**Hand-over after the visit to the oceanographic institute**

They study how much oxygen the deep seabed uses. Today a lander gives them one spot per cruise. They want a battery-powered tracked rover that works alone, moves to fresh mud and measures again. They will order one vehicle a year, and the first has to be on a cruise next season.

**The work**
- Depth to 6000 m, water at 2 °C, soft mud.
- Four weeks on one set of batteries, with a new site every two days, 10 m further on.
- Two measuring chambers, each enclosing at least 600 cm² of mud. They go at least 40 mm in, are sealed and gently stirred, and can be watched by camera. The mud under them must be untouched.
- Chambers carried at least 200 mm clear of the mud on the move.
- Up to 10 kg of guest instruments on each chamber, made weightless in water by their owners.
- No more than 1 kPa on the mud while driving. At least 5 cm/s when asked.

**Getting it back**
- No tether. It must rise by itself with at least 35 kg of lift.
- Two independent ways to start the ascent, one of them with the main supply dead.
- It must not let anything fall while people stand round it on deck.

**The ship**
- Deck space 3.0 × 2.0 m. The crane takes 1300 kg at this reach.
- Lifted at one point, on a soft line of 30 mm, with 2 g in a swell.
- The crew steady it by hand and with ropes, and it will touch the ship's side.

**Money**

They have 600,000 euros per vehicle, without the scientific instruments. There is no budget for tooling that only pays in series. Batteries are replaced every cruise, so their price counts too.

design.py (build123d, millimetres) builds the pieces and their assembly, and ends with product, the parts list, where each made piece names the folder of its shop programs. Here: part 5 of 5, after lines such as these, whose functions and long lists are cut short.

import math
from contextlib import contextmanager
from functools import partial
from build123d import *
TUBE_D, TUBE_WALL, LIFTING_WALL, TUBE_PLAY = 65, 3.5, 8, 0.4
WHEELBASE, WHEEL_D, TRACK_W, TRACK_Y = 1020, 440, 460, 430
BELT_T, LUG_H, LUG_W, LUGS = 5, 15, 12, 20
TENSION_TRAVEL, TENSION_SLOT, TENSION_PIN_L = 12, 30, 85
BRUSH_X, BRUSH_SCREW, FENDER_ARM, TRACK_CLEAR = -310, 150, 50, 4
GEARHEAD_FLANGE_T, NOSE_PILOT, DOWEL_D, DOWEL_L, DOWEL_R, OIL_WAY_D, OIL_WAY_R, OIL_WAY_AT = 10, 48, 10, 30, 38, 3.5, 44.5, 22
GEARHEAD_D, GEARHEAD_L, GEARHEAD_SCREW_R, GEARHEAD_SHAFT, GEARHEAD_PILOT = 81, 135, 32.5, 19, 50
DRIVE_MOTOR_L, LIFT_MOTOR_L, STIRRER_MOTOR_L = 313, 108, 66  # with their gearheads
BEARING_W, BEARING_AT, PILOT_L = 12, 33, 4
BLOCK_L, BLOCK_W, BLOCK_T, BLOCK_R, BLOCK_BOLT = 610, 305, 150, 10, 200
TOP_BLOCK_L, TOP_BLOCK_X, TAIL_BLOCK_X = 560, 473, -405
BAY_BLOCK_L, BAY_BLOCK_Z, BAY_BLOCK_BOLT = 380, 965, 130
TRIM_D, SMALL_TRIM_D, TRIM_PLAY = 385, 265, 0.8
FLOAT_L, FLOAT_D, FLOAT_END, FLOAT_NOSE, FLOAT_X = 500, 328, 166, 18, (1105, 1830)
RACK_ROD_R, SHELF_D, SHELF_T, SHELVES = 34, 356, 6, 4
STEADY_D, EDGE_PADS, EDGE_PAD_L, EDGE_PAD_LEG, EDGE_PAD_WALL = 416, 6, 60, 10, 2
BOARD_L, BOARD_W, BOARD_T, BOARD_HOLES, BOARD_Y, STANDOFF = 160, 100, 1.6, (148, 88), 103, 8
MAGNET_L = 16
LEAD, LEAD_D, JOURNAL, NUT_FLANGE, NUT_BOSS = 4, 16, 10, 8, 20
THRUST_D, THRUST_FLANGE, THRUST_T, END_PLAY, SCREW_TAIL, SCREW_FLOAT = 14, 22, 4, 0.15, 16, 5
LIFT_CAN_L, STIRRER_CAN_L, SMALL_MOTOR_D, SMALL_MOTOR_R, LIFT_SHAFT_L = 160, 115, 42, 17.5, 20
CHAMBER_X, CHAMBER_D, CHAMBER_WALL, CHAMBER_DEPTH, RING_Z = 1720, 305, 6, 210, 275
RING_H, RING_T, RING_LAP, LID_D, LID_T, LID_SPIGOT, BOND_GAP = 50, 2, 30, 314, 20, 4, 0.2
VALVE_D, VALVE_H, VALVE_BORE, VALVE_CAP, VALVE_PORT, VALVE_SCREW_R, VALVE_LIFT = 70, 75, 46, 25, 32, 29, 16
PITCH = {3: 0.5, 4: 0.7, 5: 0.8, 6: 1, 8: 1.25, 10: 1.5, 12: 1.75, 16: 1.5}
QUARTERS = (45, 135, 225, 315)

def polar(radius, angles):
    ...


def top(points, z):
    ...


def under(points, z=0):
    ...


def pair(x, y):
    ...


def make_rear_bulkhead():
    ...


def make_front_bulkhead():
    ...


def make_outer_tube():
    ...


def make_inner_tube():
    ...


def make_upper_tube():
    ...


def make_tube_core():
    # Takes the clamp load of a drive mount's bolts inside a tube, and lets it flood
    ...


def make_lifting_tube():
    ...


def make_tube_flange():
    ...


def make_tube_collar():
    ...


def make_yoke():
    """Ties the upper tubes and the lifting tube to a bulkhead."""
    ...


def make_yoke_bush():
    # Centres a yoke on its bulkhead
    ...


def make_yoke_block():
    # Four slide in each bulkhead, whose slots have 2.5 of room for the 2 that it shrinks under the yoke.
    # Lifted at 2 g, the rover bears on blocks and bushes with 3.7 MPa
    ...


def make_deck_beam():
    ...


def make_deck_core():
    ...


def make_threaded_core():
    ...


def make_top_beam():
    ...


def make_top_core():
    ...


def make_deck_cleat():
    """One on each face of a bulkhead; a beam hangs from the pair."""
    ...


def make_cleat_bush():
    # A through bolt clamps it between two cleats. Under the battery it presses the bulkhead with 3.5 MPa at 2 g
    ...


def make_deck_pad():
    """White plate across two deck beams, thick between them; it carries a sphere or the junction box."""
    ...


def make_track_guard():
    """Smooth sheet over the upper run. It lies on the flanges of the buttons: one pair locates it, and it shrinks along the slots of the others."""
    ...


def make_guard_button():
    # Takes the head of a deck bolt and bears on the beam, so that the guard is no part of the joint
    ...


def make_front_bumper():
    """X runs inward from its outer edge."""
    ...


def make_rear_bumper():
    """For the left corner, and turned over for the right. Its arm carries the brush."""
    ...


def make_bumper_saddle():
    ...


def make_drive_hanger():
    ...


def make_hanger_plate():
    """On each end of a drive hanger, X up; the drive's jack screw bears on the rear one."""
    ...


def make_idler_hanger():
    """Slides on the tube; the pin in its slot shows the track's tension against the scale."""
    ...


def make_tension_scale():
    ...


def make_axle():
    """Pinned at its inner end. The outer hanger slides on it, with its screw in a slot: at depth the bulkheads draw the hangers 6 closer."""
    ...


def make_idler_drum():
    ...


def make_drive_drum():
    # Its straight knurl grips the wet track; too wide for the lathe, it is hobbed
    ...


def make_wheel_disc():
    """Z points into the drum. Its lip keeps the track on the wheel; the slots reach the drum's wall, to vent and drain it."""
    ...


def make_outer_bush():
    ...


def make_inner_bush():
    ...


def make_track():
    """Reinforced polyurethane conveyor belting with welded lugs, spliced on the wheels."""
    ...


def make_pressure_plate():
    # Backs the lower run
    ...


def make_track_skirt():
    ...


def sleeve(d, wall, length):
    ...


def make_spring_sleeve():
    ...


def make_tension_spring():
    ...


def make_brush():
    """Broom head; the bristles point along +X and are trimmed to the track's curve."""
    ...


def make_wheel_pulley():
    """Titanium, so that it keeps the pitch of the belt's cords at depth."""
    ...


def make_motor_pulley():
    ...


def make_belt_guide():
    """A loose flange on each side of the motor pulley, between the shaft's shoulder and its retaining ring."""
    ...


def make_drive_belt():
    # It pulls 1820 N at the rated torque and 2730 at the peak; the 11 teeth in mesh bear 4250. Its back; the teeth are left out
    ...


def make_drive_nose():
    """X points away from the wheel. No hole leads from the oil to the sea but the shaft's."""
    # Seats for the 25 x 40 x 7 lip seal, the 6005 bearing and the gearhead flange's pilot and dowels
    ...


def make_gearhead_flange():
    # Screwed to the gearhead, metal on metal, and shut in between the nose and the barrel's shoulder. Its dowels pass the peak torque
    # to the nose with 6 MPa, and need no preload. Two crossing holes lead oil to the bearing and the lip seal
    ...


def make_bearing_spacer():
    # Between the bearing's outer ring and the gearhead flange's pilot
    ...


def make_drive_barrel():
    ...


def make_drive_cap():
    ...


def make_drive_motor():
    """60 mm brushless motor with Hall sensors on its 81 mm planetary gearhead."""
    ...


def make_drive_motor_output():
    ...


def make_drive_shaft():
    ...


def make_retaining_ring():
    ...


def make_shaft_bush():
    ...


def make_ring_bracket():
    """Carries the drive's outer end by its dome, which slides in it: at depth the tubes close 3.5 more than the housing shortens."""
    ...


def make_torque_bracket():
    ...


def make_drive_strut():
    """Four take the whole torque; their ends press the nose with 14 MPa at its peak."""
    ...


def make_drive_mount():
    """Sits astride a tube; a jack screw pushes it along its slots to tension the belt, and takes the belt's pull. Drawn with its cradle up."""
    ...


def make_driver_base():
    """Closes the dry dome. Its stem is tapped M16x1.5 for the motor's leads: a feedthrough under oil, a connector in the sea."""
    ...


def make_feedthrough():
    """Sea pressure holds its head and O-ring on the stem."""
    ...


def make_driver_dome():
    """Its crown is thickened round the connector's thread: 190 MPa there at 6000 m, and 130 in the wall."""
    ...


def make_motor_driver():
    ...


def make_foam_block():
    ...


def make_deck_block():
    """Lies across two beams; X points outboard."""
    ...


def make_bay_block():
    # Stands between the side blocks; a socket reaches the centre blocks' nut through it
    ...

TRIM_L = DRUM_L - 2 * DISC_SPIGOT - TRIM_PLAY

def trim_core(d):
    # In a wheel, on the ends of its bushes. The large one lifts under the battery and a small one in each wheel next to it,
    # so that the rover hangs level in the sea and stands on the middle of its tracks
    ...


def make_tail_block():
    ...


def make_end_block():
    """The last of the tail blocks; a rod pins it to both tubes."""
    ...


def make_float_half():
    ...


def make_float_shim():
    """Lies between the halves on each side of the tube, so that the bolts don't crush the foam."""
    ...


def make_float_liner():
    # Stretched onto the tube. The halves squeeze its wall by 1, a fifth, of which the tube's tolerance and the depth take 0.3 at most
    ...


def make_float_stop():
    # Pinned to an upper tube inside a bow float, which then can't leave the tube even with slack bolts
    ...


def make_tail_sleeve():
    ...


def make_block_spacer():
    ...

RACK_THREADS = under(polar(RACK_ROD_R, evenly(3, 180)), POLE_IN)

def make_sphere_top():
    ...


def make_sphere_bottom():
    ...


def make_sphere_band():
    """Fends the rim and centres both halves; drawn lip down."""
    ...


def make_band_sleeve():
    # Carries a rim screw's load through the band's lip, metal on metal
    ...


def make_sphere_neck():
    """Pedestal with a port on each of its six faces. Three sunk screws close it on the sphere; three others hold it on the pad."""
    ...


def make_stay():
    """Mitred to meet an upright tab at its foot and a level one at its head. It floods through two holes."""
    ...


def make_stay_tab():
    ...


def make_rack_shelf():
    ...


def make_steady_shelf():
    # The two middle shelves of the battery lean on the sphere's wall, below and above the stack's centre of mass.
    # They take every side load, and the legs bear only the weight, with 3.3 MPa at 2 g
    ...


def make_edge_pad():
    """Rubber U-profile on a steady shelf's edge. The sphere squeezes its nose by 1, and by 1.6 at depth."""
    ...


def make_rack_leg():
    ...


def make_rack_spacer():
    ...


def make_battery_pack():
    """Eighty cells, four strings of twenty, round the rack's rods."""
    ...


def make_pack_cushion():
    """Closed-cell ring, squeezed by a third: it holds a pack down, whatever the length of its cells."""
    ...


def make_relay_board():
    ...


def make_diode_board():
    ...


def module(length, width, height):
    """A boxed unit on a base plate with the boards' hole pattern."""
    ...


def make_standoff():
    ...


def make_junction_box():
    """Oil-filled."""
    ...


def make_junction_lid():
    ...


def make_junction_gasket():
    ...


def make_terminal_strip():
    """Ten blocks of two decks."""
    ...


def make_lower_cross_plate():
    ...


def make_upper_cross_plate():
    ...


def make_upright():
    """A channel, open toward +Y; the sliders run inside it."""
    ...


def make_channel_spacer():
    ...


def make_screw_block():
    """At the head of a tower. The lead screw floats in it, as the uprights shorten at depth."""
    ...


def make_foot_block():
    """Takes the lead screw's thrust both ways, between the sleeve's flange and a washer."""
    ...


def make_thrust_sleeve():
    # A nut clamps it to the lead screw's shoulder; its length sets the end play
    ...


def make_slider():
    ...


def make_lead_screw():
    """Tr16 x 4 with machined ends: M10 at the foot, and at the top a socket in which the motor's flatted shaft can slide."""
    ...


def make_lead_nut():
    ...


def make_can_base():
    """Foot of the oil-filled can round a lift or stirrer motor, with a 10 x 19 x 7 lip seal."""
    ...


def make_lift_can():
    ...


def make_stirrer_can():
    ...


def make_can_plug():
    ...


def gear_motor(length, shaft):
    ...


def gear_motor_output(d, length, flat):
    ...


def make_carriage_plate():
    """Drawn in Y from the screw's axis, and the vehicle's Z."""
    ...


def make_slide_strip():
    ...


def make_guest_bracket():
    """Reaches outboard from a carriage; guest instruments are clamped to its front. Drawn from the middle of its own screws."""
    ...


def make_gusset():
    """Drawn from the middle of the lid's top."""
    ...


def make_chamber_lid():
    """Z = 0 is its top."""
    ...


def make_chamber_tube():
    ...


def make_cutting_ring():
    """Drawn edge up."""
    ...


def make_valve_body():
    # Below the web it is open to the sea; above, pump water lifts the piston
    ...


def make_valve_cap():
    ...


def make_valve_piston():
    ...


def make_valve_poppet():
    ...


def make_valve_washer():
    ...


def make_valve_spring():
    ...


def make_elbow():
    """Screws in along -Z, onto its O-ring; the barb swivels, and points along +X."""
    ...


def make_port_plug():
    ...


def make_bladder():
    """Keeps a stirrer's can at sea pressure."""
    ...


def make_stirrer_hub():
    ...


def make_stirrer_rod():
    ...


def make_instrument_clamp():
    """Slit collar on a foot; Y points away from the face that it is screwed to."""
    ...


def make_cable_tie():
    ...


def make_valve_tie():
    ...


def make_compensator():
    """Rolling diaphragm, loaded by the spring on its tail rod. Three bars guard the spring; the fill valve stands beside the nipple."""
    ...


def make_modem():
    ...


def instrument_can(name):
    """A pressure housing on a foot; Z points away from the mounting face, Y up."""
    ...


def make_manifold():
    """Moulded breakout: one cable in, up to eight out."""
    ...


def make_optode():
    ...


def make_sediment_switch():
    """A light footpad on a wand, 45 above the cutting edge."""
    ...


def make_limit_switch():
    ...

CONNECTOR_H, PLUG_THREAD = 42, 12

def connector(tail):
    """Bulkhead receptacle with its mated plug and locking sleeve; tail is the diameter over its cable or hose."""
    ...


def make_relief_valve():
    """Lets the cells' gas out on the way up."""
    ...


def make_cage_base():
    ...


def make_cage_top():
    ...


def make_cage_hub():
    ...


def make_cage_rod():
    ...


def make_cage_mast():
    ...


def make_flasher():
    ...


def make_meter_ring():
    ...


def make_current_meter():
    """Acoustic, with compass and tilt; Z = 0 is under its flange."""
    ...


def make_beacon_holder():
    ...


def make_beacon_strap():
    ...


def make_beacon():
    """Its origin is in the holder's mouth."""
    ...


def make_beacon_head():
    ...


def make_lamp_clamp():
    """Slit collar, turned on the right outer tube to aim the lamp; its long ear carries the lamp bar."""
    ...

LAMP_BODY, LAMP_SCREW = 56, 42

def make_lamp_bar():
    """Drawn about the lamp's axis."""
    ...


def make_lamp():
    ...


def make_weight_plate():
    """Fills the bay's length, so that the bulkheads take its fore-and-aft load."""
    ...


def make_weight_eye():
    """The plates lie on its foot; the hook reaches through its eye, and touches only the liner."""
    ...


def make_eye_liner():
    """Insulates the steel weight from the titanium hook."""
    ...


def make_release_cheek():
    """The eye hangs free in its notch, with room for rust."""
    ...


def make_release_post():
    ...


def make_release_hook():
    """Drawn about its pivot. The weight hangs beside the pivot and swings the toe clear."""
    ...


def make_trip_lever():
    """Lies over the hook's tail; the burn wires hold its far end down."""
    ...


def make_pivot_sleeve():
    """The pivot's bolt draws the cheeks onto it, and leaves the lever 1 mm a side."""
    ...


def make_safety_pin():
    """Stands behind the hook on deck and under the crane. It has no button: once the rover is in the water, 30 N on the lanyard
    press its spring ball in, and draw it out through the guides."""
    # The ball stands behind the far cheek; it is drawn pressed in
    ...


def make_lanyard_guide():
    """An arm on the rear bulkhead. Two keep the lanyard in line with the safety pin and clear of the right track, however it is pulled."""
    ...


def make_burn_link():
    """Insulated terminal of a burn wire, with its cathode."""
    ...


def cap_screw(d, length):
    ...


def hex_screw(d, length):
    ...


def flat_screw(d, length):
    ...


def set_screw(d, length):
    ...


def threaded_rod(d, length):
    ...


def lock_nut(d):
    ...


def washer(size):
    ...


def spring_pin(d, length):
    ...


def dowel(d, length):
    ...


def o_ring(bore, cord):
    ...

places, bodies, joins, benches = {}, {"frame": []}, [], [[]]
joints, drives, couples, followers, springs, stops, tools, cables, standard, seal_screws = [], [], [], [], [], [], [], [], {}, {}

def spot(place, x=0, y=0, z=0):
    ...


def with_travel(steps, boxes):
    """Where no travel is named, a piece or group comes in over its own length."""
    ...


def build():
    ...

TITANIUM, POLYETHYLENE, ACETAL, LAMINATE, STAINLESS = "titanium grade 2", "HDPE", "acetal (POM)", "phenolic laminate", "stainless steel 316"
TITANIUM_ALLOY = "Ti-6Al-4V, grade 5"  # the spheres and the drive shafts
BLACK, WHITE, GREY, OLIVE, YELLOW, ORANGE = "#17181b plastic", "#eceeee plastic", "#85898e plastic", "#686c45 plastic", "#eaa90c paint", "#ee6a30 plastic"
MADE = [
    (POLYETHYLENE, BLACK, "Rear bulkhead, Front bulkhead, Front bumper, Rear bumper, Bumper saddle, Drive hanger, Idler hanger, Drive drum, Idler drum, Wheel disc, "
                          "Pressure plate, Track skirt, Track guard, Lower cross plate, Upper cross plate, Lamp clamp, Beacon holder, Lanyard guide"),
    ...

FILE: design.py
def female(d, spots, depth):
    return [{"male": False, "d": d, "pitch": PITCH[d], "from": list(s.position), "to": list(spot(s, z=-depth))} for s in spots]


def male(d, start, end, pitch=None):
    return [{"male": True, "d": d, "pitch": pitch or PITCH[d], "from": [0, 0, start], "to": [0, 0, end]}]


def bought(name, material, finish, grams, threads=None):
    return {"bought": name, "material": material, "finish": finish, "grams": grams, **({"threads": threads} if threads else {})}


DRIVE_MOTOR = "brushless gear motor 30 V 400 W with Hall sensors, planetary 308:1, oil-filled"
LIFT_MOTOR = "brushless gear motor 30 V 40 W with Hall sensors, planetary 66:1, 2 N m"
STIRRER_MOTOR = "brushed DC gear motor 12 V 2 W, 0.5 W running light, 6 rpm"
LEAD_SCREW = "lead screw Tr16x4 in 316 with machined ends and polymer nut"
BEACON = "VHF and satellite recovery beacon with its own cells, 7000 m"
SMALL_MOTOR_THREADS = female(4, under(pair(SMALL_MOTOR_R, 0)), 9)
PLUG_MALE = male(16, 0, -PLUG_THREAD)
CONNECTOR = "subsea bulkhead connector M16x1.5 with O-ring, {}, 6000 m, with {}"
BLOCK = "syntactic foam block {}x305x150, 625 kg/m3, 6000 m, coated, with {}"
CYLINDER = f"syntactic foam cylinder {{}}x{TRIM_L:.0f}, bored, 625 kg/m3, 6000 m, coated"
BOUGHT = {
    "Foam block": bought(BLOCK.format(BLOCK_L, "bolt holes"), "syntactic resin", YELLOW, 17400),
    "Deck block": bought(BLOCK.format(TOP_BLOCK_L, "bolt holes"), "syntactic resin", YELLOW, 15900),
    "Bay block": bought(BLOCK.format(BAY_BLOCK_L, "bolt holes"), "syntactic resin", YELLOW, 10700),
    "Tail block": bought(BLOCK.format(BLOCK_L, "tube bores"), "syntactic resin", YELLOW, 16700),
    "End block": bought(BLOCK.format(BLOCK_L, "tube bores and bolt holes"), "syntactic resin", YELLOW, 16700),
    "Trim core": bought(CYLINDER.format(TRIM_D), "syntactic resin", BLACK, 30600),
    "Small trim core": bought(CYLINDER.format(SMALL_TRIM_D), "syntactic resin", BLACK, 13930),
    "Float half": bought(f"syntactic foam clamp-on float, half shell {FLOAT_L}x{FLOAT_D} for a {TUBE_D} tube, with seats for liners and stop, 625 kg/m3, 6000 m, coated", "syntactic resin", ORANGE, 8460),
    "Track": bought("conveyor belt, reinforced polyurethane, 460 wide with 15 mm lugs", "TPU", "#141517 rubber", 10500),
    "Drive belt": bought("endless toothed belt HTD 1554-14M-30, polyurethane with aramid cords", "TPU", "black rubber", 400),
    "Brush": bought("stiff broom head 450", "PP", BLACK, 750, female(8, under(pair(0, BRUSH_SCREW)), 25)),
    "Drive motor": bought(DRIVE_MOTOR, "steel", "blackened steel", 5700, female(6, under(polar(GEARHEAD_SCREW_R, QUARTERS)), 18)),
    "Drive motor output": bought(DRIVE_MOTOR, "steel", "steel", 190),
    "Lift motor": bought(LIFT_MOTOR, "steel", "steel", 700, SMALL_MOTOR_THREADS),
    "Lift motor output": bought(LIFT_MOTOR, "steel", "steel", 7),
    "Stirrer motor": bought(STIRRER_MOTOR, "steel", "steel", 330, SMALL_MOTOR_THREADS),
    "Stirrer motor output": bought(STIRRER_MOTOR, STAINLESS, "stainless steel", 60),
    "Lead screw": bought(LEAD_SCREW, STAINLESS, "stainless steel", 1200, male(10, -SCREW_TAIL, 0)),
    "Lead nut": bought(LEAD_SCREW, ACETAL, WHITE, 40),
    "Motor driver": bought("brushless motor driver 30 V 15 A, RS-485", "FR4", "green", 30),
    "Bearing outer": {"bought": "BEARING 6005"},
    "Bearing inner": {"bought": "BEARING 6005"},
    "Lip seal 25x40x7": bought("shaft lip seal 25x40x7, FKM with stainless spring", "rubber FKM", "black rubber", 10),
    "Lip seal 10x19x7": bought("shaft lip seal 10x19x7, FKM with stainless spring", "rubber FKM", "black rubber", 3),
    "Retaining ring": bought("retaining ring DIN 471 20x1.2", STAINLESS, "stainless steel", 1.3),
    "Cable tie": bought("cable tie 300x4.8", "PA6", WHITE, 2),
    "Valve tie": bought("cable tie 300x4.8", "PA6", WHITE, 2),
    "Spring pin": bought("slotted spring pin ISO 8752 8x85", STAINLESS, "stainless steel", 20),
    "Magnet": bought("samarium-cobalt magnet sealed in an M8 stud", STAINLESS, "stainless steel", 6, male(8, 0, -MAGNET_L)),
    "Safety pin": bought("detent pin 8x26 with spring ball and pull ring, pulls out at 30 N", STAINLESS, "stainless steel", 22),
    "Edge pad": bought(f"rubber U-profile with round nose for a {SHELF_T} mm edge, 60 Shore A, {EDGE_PAD_L} long", "rubber EPDM", "black rubber", 6),
    "Washer M6 wide": bought("wide washer ISO 7093 6.4x18x1.6", STAINLESS, "stainless steel", 3),
    "Washer M8 wide": bought("wide washer ISO 7093 8.4x24x2", STAINLESS, "stainless steel", 6),
    "Washer M10 wide": bought("wide washer ISO 7093 10.5x30x2.5", STAINLESS, "stainless steel", 12),
    "Standoff": bought("hexagon standoff M3x8, male and female", "brass", "brass", 2, male(3, 0, -SHELF_T) + female(3, top([(0, 0)], STANDOFF), 6)),
    "Elbow": bought("swivel hose elbow M10x1 with O-ring, to 10 mm barb, with clamp", "PP", WHITE, 8, male(10, 0, -9, 1)),
    "Port plug": bought("hexagon plug M10x1 with O-ring", "PP", WHITE, 2, male(10, 0, -9, 1)),
    "Bladder": bought("compensating bladder 15 ml with M10x1 nipple and O-ring", "PVC", WHITE, 25, male(10, 0, -9, 1)),
    "Relief valve": bought("pressure relief valve M16x1.5 with O-ring, opens at 0.3 bar from inside, 6000 m", TITANIUM, "titanium", 45, male(16, 0, -12)),
    "Feedthrough": bought("glass-sealed feedthrough M16x1.5 with O-ring, 8 pins, 15 A, 700 bar", TITANIUM, "titanium", 22, PLUG_MALE),
    "Connector": bought(CONNECTOR.format("16 contacts of 10 A", "moulded plug for cable to 14 mm"), TITANIUM, "black rubber", 90, PLUG_MALE),
    "Data connector": bought(CONNECTOR.format("21 contacts for Ethernet, video and signals", "moulded plug for cable to 14 mm"), TITANIUM, "black rubber", 90, PLUG_MALE),
    "Hose connector": bought(CONNECTOR.format("8 contacts of 10 A", "oil-filled plug, barb and clamp for 13x19 hose"), TITANIUM, "titanium", 110, PLUG_MALE),
    "Terminal strip": bought("double-deck terminal strip, 20 ways, 24 A", "PA6", GREY, 110),
    "Battery pack": bought("battery pack 30 V 32 Ah, 80 alkaline D cells in four fused strings of 20", "steel", "#2a4a8c plastic", 11500),
    "Converter": bought("DC-DC converter 30 V to 12 V 5 A and 5 V 4 A, two independent short-circuit-proof stages", "aluminium", "aluminium", 380),
    "Video server": bought("video server and Ethernet switch 12 V 6 W", "aluminium", BLACK, 420),
    "Computer": bought("single-board computer 5 V 2 W, 0.4 W asleep, with wake-up clock, two RS-485 ports and Ethernet", "aluminium", "aluminium", 400),
    "Compensator": bought("oil compensator 0.7 l, 0.3 bar, with spring and rolling diaphragm", ACETAL, BLACK, 2300),
    "Acoustic modem": bought("acoustic modem 30 V 20 W, 0.1 W listening, with reserve cells and a burn wire output on a plug of its own, 6000 m", "aluminium", BLACK, 9500),
    "Beacon": bought(BEACON, "aluminium", "#dcdde0 paint", 1100),
    "Beacon head": bought(BEACON, ACETAL, BLACK, 180),
    "Flasher": bought("LED flasher with its own cell, 6000 m", "PC", WHITE, 25),
    "Current meter": bought("acoustic current meter with compass and tilt, 12 V 0.5 W, 7000 m", TITANIUM, "#2b2d31 plastic", 3800),
    "Blue lamp": bought("LED lamp 460 nm 30 V 20 W, 6000 m", ACETAL, WHITE, 900, female(5, under(pair(LAMP_SCREW, 0)), 13)),
    "Survey camera": bought("colour still camera 5 megapixels 12 V 4 W in titanium housing", TITANIUM, "#2b2d31 paint", 3000),
    "Strobe": bought("strobe 250 J 30 V in titanium housing", TITANIUM, "#2b2d31 paint", 1800),
    "Fluorescence camera": bought("monochrome camera 1.4 megapixels 12 V 3 W with 675 nm filter, in titanium housing", TITANIUM, "titanium", 650),
    "Chamber camera": bought("video camera with white LEDs 12 V 2 W in titanium housing", TITANIUM, "titanium", 350),
    "Valve pump": bought("submersible centrifugal pump 12 V 10 W, 1.2 bar", TITANIUM, WHITE, 400),
    "Rinse pump": bought("submersible centrifugal pump 12 V 10 W", TITANIUM, BLACK, 650),
    "Manifold": bought("moulded subsea cable breakout, one to eight", "TPU", "#c0281e plastic", 150),
    "Optode": bought("oxygen optode 12 V 0.1 W, 6000 m", TITANIUM, WHITE, 480, male(16, 0, -LID_T)),
    "Sediment switch": bought("Hall switch 12 V with footpad and wand, 6000 m", "PVC", WHITE, 70, male(10, 0, 24)),
    "Limit switch": bought("magnetic Hall switch M12x1, 12 V, 6000 m", STAINLESS, "stainless steel", 45, male(12, 0, -42, 1)),
    "Burn link": bought("burn wire release 30 V 1 A at most: jacketed wire bared at one spot, with terminal and cathode", ACETAL, WHITE, 50),
}


def bill():
    pieces = {name: {"bought": norm, **({"material": "rubber NBR"} if norm.startswith("ORING") else {"material": STAINLESS, "finish": "stainless steel"})}
              for name, norm in standard.items()}
    for name, (d, length) in seal_screws.items():
        grams = round(0.0063 * d * d * (length + 2.5 * d))
        pieces[name] = bought(f"self-sealing cap screw M{d}x{length} with an O-ring under its head", STAINLESS, "stainless steel", grams, male(d, 0, -length))
    for material, finish, names in MADE:
        for name in names.split(", "):
            pieces[name] = {"folder": name.lower().replace(" ", "_"), "material": material, "finish": finish}
    for name in ("Sphere top", "Sphere bottom", "Drive shaft"):
        pieces[name]["alloy"] = TITANIUM_ALLOY
    pieces["Sphere bottom"]["threads"] = female(6, RACK_THREADS, 12)
    return pieces | BOUGHT


if __name__ == "__main__":
    build()
    boxes = {}

    def copies(name, piece):
        box = piece.bounding_box(optimal=False)
        ends = [(x, y, z) for x in (box.min.X, box.max.X) for y in (box.min.Y, box.max.Y) for z in (box.min.Z, box.max.Z)]
        for k, place in enumerate(places[name], 1):
            boxes[f"{name}-{k}"] = [spot(place, *end) for end in ends]
        return [place * piece for place in places[name]]

    assembly = Compound(children=[
        *copies("Rear bulkhead", make_rear_bulkhead()),  # Rear bulkhead
        *copies("Tube flange", make_tube_flange()),  # Tube flange
        *copies("Release cheek", make_release_cheek()),  # Release cheek
        *copies("Release post", make_release_post()),  # Release post
        *copies("Burn link", make_burn_link()),  # Burn link
        *copies("Front bulkhead", make_front_bulkhead()),  # Front bulkhead
        *copies("Yoke", make_yoke()),  # Yoke
        *copies("Yoke bush", make_yoke_bush()),  # Yoke bush
        *copies("Yoke block", make_yoke_block()),  # Yoke block
        *copies("Outer tube", make_outer_tube()),  # Outer tube
        *copies("Inner tube", make_inner_tube()),  # Inner tube
        *copies("Upper tube", make_upper_tube()),  # Upper tube
        *copies("Lifting tube", make_lifting_tube()),  # Lifting tube
        *copies("Deck beam", make_deck_beam()),  # Deck beam
        *copies("Deck core", make_deck_core()),  # Deck core
        *copies("Threaded core", make_threaded_core()),  # Threaded core
        *copies("Cleat bush", make_cleat_bush()),  # Cleat bush
        *copies("Deck cleat", make_deck_cleat()),  # Deck cleat
        *copies("Track guard", make_track_guard()),  # Track guard
        *copies("Guard button", make_guard_button()),  # Guard button
        *copies("Top beam", make_top_beam()),  # Top beam
        *copies("Top core", make_top_core()),  # Top core
        *copies("Weight eye", make_weight_eye()),  # Weight eye
        *copies("Weight plate", make_weight_plate()),  # Weight plate
        *copies("Eye liner", make_eye_liner()),  # Eye liner
        *copies("Release hook", make_release_hook()),  # Release hook
        *copies("Trip lever", make_trip_lever()),  # Trip lever
        *copies("Pivot sleeve", make_pivot_sleeve()),  # Pivot sleeve
        *copies("Safety pin", make_safety_pin()),  # Safety pin

        *copies("Lanyard guide", make_lanyard_guide()),  # Lanyard guide
        *copies("Compensator", make_compensator()),  # Compensator
        *copies("Instrument clamp", make_instrument_clamp()),  # Instrument clamp
        *copies("Acoustic modem", make_modem()),  # Acoustic modem
        *copies("Beacon holder", make_beacon_holder()),  # Beacon holder
        *copies("Beacon strap", make_beacon_strap()),  # Beacon strap
        *copies("Beacon", make_beacon()),  # Beacon
        *copies("Beacon head", make_beacon_head()),  # Beacon head
        *copies("Bay block", make_bay_block()),  # Bay block
        *copies("Block spacer", make_block_spacer()),  # Block spacer
        *copies("Foam block", make_foam_block()),  # Foam block
        *copies("Deck block", make_deck_block()),  # Deck block
        *copies("Sphere neck", make_sphere_neck()),  # Sphere neck
        *copies("Connector", connector(18)),  # Connector
        *copies("Data connector", connector(18)),  # Data connector
        *copies("Hose connector", connector(22)),  # Hose connector
        *copies("Sphere bottom", make_sphere_bottom()),  # Sphere bottom
        *copies("Deck pad", make_deck_pad()),  # Deck pad
        *copies("Rack leg", make_rack_leg()),  # Rack leg
        *copies("Rack shelf", make_rack_shelf()),  # Rack shelf
        *copies("Rack spacer", make_rack_spacer()),  # Rack spacer
        *copies("Converter", module(120, 76, 32)),  # Converter
        *copies("Video server", module(130, 76, 40)),  # Video server
        *copies("Standoff", make_standoff()),  # Standoff
        *copies("Relay board", make_relay_board()),  # Relay board
        *copies("Computer", module(116, 76, 46)),  # Computer
        *copies("Sphere top", make_sphere_top()),  # Sphere top
        *copies("Sphere band", make_sphere_band()),  # Sphere band
        *copies("Band sleeve", make_band_sleeve()),  # Band sleeve
        *copies("Stay", make_stay()),  # Stay
        *copies("Stay tab", make_stay_tab()),  # Stay tab
        *copies("Relief valve", make_relief_valve()),  # Relief valve
        *copies("Steady shelf", make_steady_shelf()),  # Steady shelf
        *copies("Edge pad", make_edge_pad()),  # Edge pad
        *copies("Battery pack", make_battery_pack()),  # Battery pack
        *copies("Pack cushion", make_pack_cushion()),  # Pack cushion
        *copies("Diode board", make_diode_board()),  # Diode board
        *copies("Junction box", make_junction_box()),  # Junction box
        *copies("Terminal strip", make_terminal_strip()),  # Terminal strip
        *copies("Junction gasket", make_junction_gasket()),  # Junction gasket
        *copies("Junction lid", make_junction_lid()),  # Junction lid
        *copies("Elbow", make_elbow()),  # Elbow
        *copies("Tail sleeve", make_tail_sleeve()),  # Tail sleeve
        *copies("Tail block", make_tail_block()),  # Tail block
        *copies("End block", make_end_block()),  # End block
        *copies("Tube core", make_tube_core()),  # Tube core
        *copies("Drive hanger", make_drive_hanger()),  # Drive hanger
        *copies("Hanger plate", make_hanger_plate()),  # Hanger plate
        *copies("Spring sleeve", make_spring_sleeve()),  # Spring sleeve
        *copies("Tension spring", make_tension_spring()),  # Tension spring
        *copies("Idler hanger", make_idler_hanger()),  # Idler hanger
        *copies("Tension scale", make_tension_scale()),  # Tension scale
        *copies("Spring pin", spring_pin(8, TENSION_PIN_L)),  # Spring pin
        *copies("Drive drum", make_drive_drum()),  # Drive drum
        *copies("Wheel disc", make_wheel_disc()),  # Wheel disc
        *copies("Outer bush", make_outer_bush()),  # Outer bush
        *copies("Inner bush", make_inner_bush()),  # Inner bush
        *copies("Trim core", trim_core(TRIM_D)),  # Trim core
        *copies("Small trim core", trim_core(SMALL_TRIM_D)),  # Small trim core
        *copies("Wheel pulley", make_wheel_pulley()),  # Wheel pulley
        *copies("Axle", make_axle()),  # Axle
        *copies("Idler drum", make_idler_drum()),  # Idler drum
        *copies("Pressure plate", make_pressure_plate()),  # Pressure plate
        *copies("Track skirt", make_track_skirt()),  # Track skirt
        *copies("Track", make_track()),  # Track
        *copies("Drive nose", make_drive_nose()),  # Drive nose
        *copies("Lip seal 25x40x7", sleeve(40, 7.5, 7)),  # Lip seal 25x40x7
        *copies("Bearing outer", sleeve(47, 7.45, BEARING_W)),  # Bearing outer
        *copies("Bearing inner", sleeve(32, 3.5, BEARING_W)),  # Bearing inner
        *copies("Bearing spacer", make_bearing_spacer()),  # Bearing spacer
        *copies("Drive motor", make_drive_motor()),  # Drive motor
        *copies("Drive motor output", make_drive_motor_output()),  # Drive motor output
        *copies("Gearhead flange", make_gearhead_flange()),  # Gearhead flange
        *copies("Dowel", dowel(DOWEL_D, DOWEL_L)),  # Dowel
        *copies("Drive shaft", make_drive_shaft()),  # Drive shaft
        *copies("Drive barrel", make_drive_barrel()),  # Drive barrel
        *copies("Drive cap", make_drive_cap()),  # Drive cap
        *copies("Driver base", make_driver_base()),  # Driver base
        *copies("Feedthrough", make_feedthrough()),  # Feedthrough
        *copies("Motor driver", make_motor_driver()),  # Motor driver
        *copies("Driver dome", make_driver_dome()),  # Driver dome
        *copies("Ring bracket", make_ring_bracket()),  # Ring bracket
        *copies("Motor pulley", make_motor_pulley()),  # Motor pulley
        *copies("Belt guide", make_belt_guide()),  # Belt guide
        *copies("Drive strut", make_drive_strut()),  # Drive strut
        *copies("Torque bracket", make_torque_bracket()),  # Torque bracket
        *copies("Retaining ring", make_retaining_ring()),  # Retaining ring
        *copies("Shaft bush", make_shaft_bush()),  # Shaft bush
        *copies("Drive mount", make_drive_mount()),  # Drive mount
        *copies("Drive belt", make_drive_belt()),  # Drive belt
        *copies("Rear bumper", make_rear_bumper()),  # Rear bumper
        *copies("Brush", make_brush()),  # Brush
        *copies("Bumper saddle", make_bumper_saddle()),  # Bumper saddle
        *copies("Float half", make_float_half()),  # Float half
        *copies("Float shim", make_float_shim()),  # Float shim
        *copies("Float liner", make_float_liner()),  # Float liner
        *copies("Float stop", make_float_stop()),  # Float stop
        *copies("Lower cross plate", make_lower_cross_plate()),  # Lower cross plate
        *copies("Tube collar", make_tube_collar()),  # Tube collar
        *copies("Fluorescence camera", instrument_can("Fluorescence camera")),  # Fluorescence camera
        *copies("Rinse pump", instrument_can("Rinse pump")),  # Rinse pump
        *copies("Manifold", make_manifold()),  # Manifold
        *copies("Optode", make_optode()),  # Optode
        *copies("Upper cross plate", make_upper_cross_plate()),  # Upper cross plate
        *copies("Survey camera", instrument_can("Survey camera")),  # Survey camera
        *copies("Strobe", instrument_can("Strobe")),  # Strobe
        *copies("Lead screw", make_lead_screw()),  # Lead screw
        *copies("Lead nut", make_lead_nut()),  # Lead nut
        *copies("Slider", make_slider()),  # Slider
        *copies("Magnet", set_screw(8, MAGNET_L)),  # Magnet
        *copies("Screw block", make_screw_block()),  # Screw block
        *copies("Foot block", make_foot_block()),  # Foot block
        *copies("Thrust sleeve", make_thrust_sleeve()),  # Thrust sleeve
        *copies("Can base", make_can_base()),  # Can base
        *copies("Lip seal 10x19x7", sleeve(19, 4.5, 7)),  # Lip seal 10x19x7
        *copies("Lift motor", gear_motor(LIFT_MOTOR_L, 6)),  # Lift motor
        *copies("Lift motor output", gear_motor_output(6, LIFT_SHAFT_L, LIFT_SHAFT_L)),  # Lift motor output
        *copies("Lift can", make_lift_can()),  # Lift can
        *copies("Can plug", make_can_plug()),  # Can plug
        *copies("Upright", make_upright()),  # Upright
        *copies("Channel spacer", make_channel_spacer()),  # Channel spacer
        *copies("Limit switch", make_limit_switch()),  # Limit switch
        *copies("Carriage plate", make_carriage_plate()),  # Carriage plate
        *copies("Slide strip", make_slide_strip()),  # Slide strip
        *copies("Guest bracket", make_guest_bracket()),  # Guest bracket
        *copies("Gusset", make_gusset()),  # Gusset
        *copies("Chamber camera", instrument_can("Chamber camera")),  # Chamber camera
        *copies("Valve pump", instrument_can("Valve pump")),  # Valve pump
        *copies("Chamber lid", make_chamber_lid()),  # Chamber lid
        *copies("Valve body", make_valve_body()),  # Valve body
        *copies("Valve piston", make_valve_piston()),  # Valve piston
        *copies("Valve poppet", make_valve_poppet()),  # Valve poppet
        *copies("Valve washer", make_valve_washer()),  # Valve washer
        *copies("Valve spring", make_valve_spring()),  # Valve spring
        *copies("Valve tie", make_valve_tie()),  # Valve tie
        *copies("Valve cap", make_valve_cap()),  # Valve cap
        *copies("Port plug", make_port_plug()),  # Port plug
        *copies("Stirrer motor", gear_motor(STIRRER_MOTOR_L, JOURNAL)),  # Stirrer motor
        *copies("Stirrer motor output", gear_motor_output(JOURNAL, 86, 22)),  # Stirrer motor output
        *copies("Stirrer can", make_stirrer_can()),  # Stirrer can
        *copies("Bladder", make_bladder()),  # Bladder
        *copies("Stirrer hub", make_stirrer_hub()),  # Stirrer hub
        *copies("Stirrer rod", make_stirrer_rod()),  # Stirrer rod
        *copies("Chamber tube", make_chamber_tube()),  # Chamber tube
        *copies("Cutting ring", make_cutting_ring()),  # Cutting ring
        *copies("Sediment switch", make_sediment_switch()),  # Sediment switch
        *copies("Lamp clamp", make_lamp_clamp()),  # Lamp clamp
        *copies("Blue lamp", make_lamp()),  # Blue lamp
        *copies("Cable tie", make_cable_tie()),  # Cable tie
        *copies("Lamp bar", make_lamp_bar()),  # Lamp bar
        *copies("Front bumper", make_front_bumper()),  # Front bumper
        *copies("Cage base", make_cage_base()),  # Cage base
        *copies("Cage rod", make_cage_rod()),  # Cage rod
        *copies("Cage mast", make_cage_mast()),  # Cage mast
        *copies("Meter ring", make_meter_ring()),  # Meter ring
        *copies("Current meter", make_current_meter()),  # Current meter
        *copies("Cage top", make_cage_top()),  # Cage top
        *copies("Cage hub", make_cage_hub()),  # Cage hub
        *copies("Flasher", make_flasher()),  # Flasher
        *copies("Flat screw M6x25", flat_screw(6, 25)),  # Flat screw M6x25
        *copies("Flat screw M6x30", flat_screw(6, 30)),  # Flat screw M6x30
        *copies("Flat screw M8x30", flat_screw(8, 30)),  # Flat screw M8x30
        *copies("Flat screw M8x50", flat_screw(8, 50)),  # Flat screw M8x50
        *copies("Flat screw M8x75", flat_screw(8, 75)),  # Flat screw M8x75
        *copies("Flat screw M8x80", flat_screw(8, 80)),  # Flat screw M8x80
        *copies("Flat screw M8x100", flat_screw(8, 100)),  # Flat screw M8x100
        *copies("Hex screw M6x45", hex_screw(6, 45)),  # Hex screw M6x45
        *copies("Hex screw M8x40", hex_screw(8, 40)),  # Hex screw M8x40
        *copies("Hex screw M8x70", hex_screw(8, 70)),  # Hex screw M8x70
        *copies("Nut M6", lock_nut(6)),  # Nut M6
        *copies("Nut M8", lock_nut(8)),  # Nut M8
        *copies("Nut M10", lock_nut(10)),  # Nut M10
        *copies("Nut M12", lock_nut(12)),  # Nut M12
        *copies("O-ring 21x2", o_ring(21, 2)),  # O-ring 21x2
        *copies("O-ring 28.5x2", o_ring(28.5, 2)),  # O-ring 28.5x2
        *copies("O-ring 41.5x2.5", o_ring(41.5, 2.5)),  # O-ring 41.5x2.5
        *copies("O-ring 44.5x2", o_ring(44.5, 2)),  # O-ring 44.5x2
        *copies("O-ring 45.5x2.5", o_ring(45.5, 2.5)),  # O-ring 45.5x2.5
        *copies("O-ring 61x3", o_ring(61, 3)),  # O-ring 61x3
        *copies("O-ring 95x3", o_ring(95, 3)),  # O-ring 95x3
        *copies("O-ring 460x4", o_ring(460, 4)),  # O-ring 460x4
        *copies("Rod M6x330", threaded_rod(6, 330)),  # Rod M6x330
        *copies("Rod M8x610", threaded_rod(8, 610)),  # Rod M8x610
        *copies("Rod M10x410", threaded_rod(10, 410)),  # Rod M10x410
        *copies("Screw M3x6", cap_screw(3, 6)),  # Screw M3x6
        *copies("Screw M3x8", cap_screw(3, 8)),  # Screw M3x8
        *copies("Screw M3x12", cap_screw(3, 12)),  # Screw M3x12
        *copies("Screw M4x8", cap_screw(4, 8)),  # Screw M4x8
        *copies("Screw M4x12", cap_screw(4, 12)),  # Screw M4x12
        *copies("Screw M4x16", cap_screw(4, 16)),  # Screw M4x16
        *copies("Screw M4x35", cap_screw(4, 35)),  # Screw M4x35
        *copies("Screw M5x16", cap_screw(5, 16)),  # Screw M5x16
        *copies("Screw M5x20", cap_screw(5, 20)),  # Screw M5x20
        *copies("Screw M5x25", cap_screw(5, 25)),  # Screw M5x25
        *copies("Screw M5x30", cap_screw(5, 30)),  # Screw M5x30
        *copies("Screw M5x40", cap_screw(5, 40)),  # Screw M5x40
        *copies("Screw M5x55", cap_screw(5, 55)),  # Screw M5x55
        *copies("Screw M6x20", cap_screw(6, 20)),  # Screw M6x20
        *copies("Screw M6x25", cap_screw(6, 25)),  # Screw M6x25
        *copies("Screw M6x30", cap_screw(6, 30)),  # Screw M6x30
        *copies("Screw M6x35", cap_screw(6, 35)),  # Screw M6x35
        *copies("Screw M6x40", cap_screw(6, 40)),  # Screw M6x40
        *copies("Screw M6x45", cap_screw(6, 45)),  # Screw M6x45
        *copies("Screw M8x20", cap_screw(8, 20)),  # Screw M8x20
        *copies("Screw M8x25", cap_screw(8, 25)),  # Screw M8x25
        *copies("Screw M8x35", cap_screw(8, 35)),  # Screw M8x35
        *copies("Screw M8x40", cap_screw(8, 40)),  # Screw M8x40
        *copies("Screw M8x45", cap_screw(8, 45)),  # Screw M8x45
        *copies("Screw M8x50", cap_screw(8, 50)),  # Screw M8x50
        *copies("Screw M8x55", cap_screw(8, 55)),  # Screw M8x55
        *copies("Screw M8x80", cap_screw(8, 80)),  # Screw M8x80
        *copies("Screw M8x90", cap_screw(8, 90)),  # Screw M8x90
        *copies("Screw M8x100", cap_screw(8, 100)),  # Screw M8x100
        *copies("Screw M8x110", cap_screw(8, 110)),  # Screw M8x110
        *copies("Screw M8x120", cap_screw(8, 120)),  # Screw M8x120
        *copies("Screw M8x140", cap_screw(8, 140)),  # Screw M8x140
        *copies("Screw M8x180", cap_screw(8, 180)),  # Screw M8x180
        *copies("Screw M10x50", cap_screw(10, 50)),  # Screw M10x50
        *copies("Screw M10x150", cap_screw(10, 150)),  # Screw M10x150
        *copies("Screw M10x200", cap_screw(10, 200)),  # Screw M10x200
        *copies("Screw M10x220", cap_screw(10, 220)),  # Screw M10x220
        *copies("Screw M10x230", cap_screw(10, 230)),  # Screw M10x230
        *copies("Screw M10x240", cap_screw(10, 240)),  # Screw M10x240
        *copies("Screw M12x45", cap_screw(12, 45)),  # Screw M12x45
        *copies("Screw M12x120", cap_screw(12, 120)),  # Screw M12x120
        *copies("Seal screw M4x40", cap_screw(4, 40)),  # Seal screw M4x40
        *copies("Seal screw M5x30", cap_screw(5, 30)),  # Seal screw M5x30
        *copies("Seal screw M5x35", cap_screw(5, 35)),  # Seal screw M5x35
        *copies("Seal screw M5x110", cap_screw(5, 110)),  # Seal screw M5x110
        *copies("Set screw M5x10", set_screw(5, 10)),  # Set screw M5x10
        *copies("Washer M6", washer("M6")),  # Washer M6
        *copies("Washer M6 wide", washer("M6 wide")),  # Washer M6 wide
        *copies("Washer M8", washer("M8")),  # Washer M8
        *copies("Washer M8 wide", washer("M8 wide")),  # Washer M8 wide
        *copies("Washer M10", washer("M10")),  # Washer M10
        *copies("Washer M10 wide", washer("M10 wide")),  # Washer M10 wide
    ])

    with_travel(benches[0], boxes)
    VALVES = [j["name"] for j in joints if "valve" in j["name"]]
    product = {
        "name": "Benthic Rover",
        "yearly": 1,
        "pieces": bill(),
        "bodies": bodies,
        "joins": joins,
        "joints": joints,
        "stops": stops,
        "couples": couples,
        "followers": followers,
        "springs": springs,
        "drives": drives,
        "tools": tools,
        # 30 V (24 V when spent), 2.9 kWh: three packs of four 20-cell strings, each string behind a 3 A fuse and a diode on the diode board.
        #   Three lines leave it in the red cable: power (35 A fuse, four contacts each way) to relay board 1, 5 A to the converter, and 2 A to the modem.
        #   The two track drives take 16 A at their rated torque and 24 A at their peak from spent cells; each driver is set to 12 A.
        # 12 V 5 A for relay board 2 and 5 V 4 A for the computer, from two stages of the converter: a short on one leaves the other up.
        # Each relay board has six relays (16 A a contact) and two transistor switches, which take no power to stay on.
        # Relay board 1, 30 V. 15 A fuses: right drive (port 180, green, in the oil hose), left drive.
        #   3 A fuses: right lift, left lift, lamp (port 300, blue), one burn wire; on the transistors the strobe and a spare.
        #   Its six inputs read the four limit switches and the two sediment switches, and its controller opens that lift's relay.
        # Relay board 2, 12 V, with 3 A fuses throughout: two valve pumps, rinse pumps, cameras with the video server, optodes and switches,
        #   current meter; on the transistors the two stirrers.
        # Between readings every relay is open. The stirrers take 1.0 W, the sleeping computer 0.4, the boards' controllers 0.1, the listening modem 0.1
        #   and the converter's losses 0.6: 2.2 W. A site of two days adds 31 Wh (driving 11, lifts 4, readings 8, pumps and pictures 8).
        #   That is 2.85 W on average: 33 days, or 16 sites, on the 80% that the cells give at 2 C.
        # The modem is never switched off; it fires the other burn wire from its own cells, by a lead of its own. Flooded, it blows only its own fuse,
        #   and the computer still fires the first.
        # Power trunk (port 60, 16 contacts): left drive (2), two lifts, strobe, burn wire, return (2); left valve pump, left stirrer, rinse pumps,
        #   cameras, optodes and switches, current meter, modem, return.
        # Data trunk (port 240, 18 of 21 contacts): RS-485 (2), five switches, Ethernet (4), three cameras' video (6), screen.
        # These are 32 nets on the junction box's 40 ways. From there go the left drive, lifts, modem, the computer's burn wire,
        #   left carriage and the cross plates' manifolds (limit switches, cameras, strobe, rinse pumps, outside optode, current meter).
        # Each carriage's green loop (the right one from port 0) feeds its pump, stirrer, camera, optode and sediment switch.
        # Each motor and its Hall sensors hang on the driver in its dome. Drivers, optodes, current meter and modem share one RS-485 bus;
        #   the relay boards have the other, which stays inside the sphere.
        # It has no brakes and no stop button: the relays drop the drives; sediment switch, limit switch and the driver's current trip stop a lift.
        "cables": cables,
        "order": benches[0],
        "digs": ["Cutting ring-1", "Cutting ring-2"],
        "rolls": {"along": [1, 0, 0], "wheels": []},  # it runs on its two tracks, each driven by its rear wheel
        "show": [
            {"move": {"right track": 200, "left track": 200, "roll": math.radians(200) * (WHEEL_D / 2 + BELT_T)}, "seconds": 2},
            {"move": {valve: VALVE_LIFT for valve in VALVES}, "seconds": 0.4},
            {"move": {"right lift": -RING_Z}, "seconds": 1},
            {"move": {"left lift": -RING_Z}, "seconds": 1},
            {"move": {valve: 0 for valve in VALVES}, "seconds": 0.4},
            {"move": {"right stirrer": 360, "left stirrer": 360}, "seconds": 1.2, "steady": True},
            {"move": {"right lift": 0, "left lift": 0}, "seconds": 1.2},
        ],
        # It weighs 53 kg in the sea, and has 44 kg of lift once the weight is dropped; its centre of buoyancy lies 90 above its centre of mass.
        "spec": {"size": [2600, 1700, None], "grams": 1134000, "volts": 30, "watts": 100},
    }
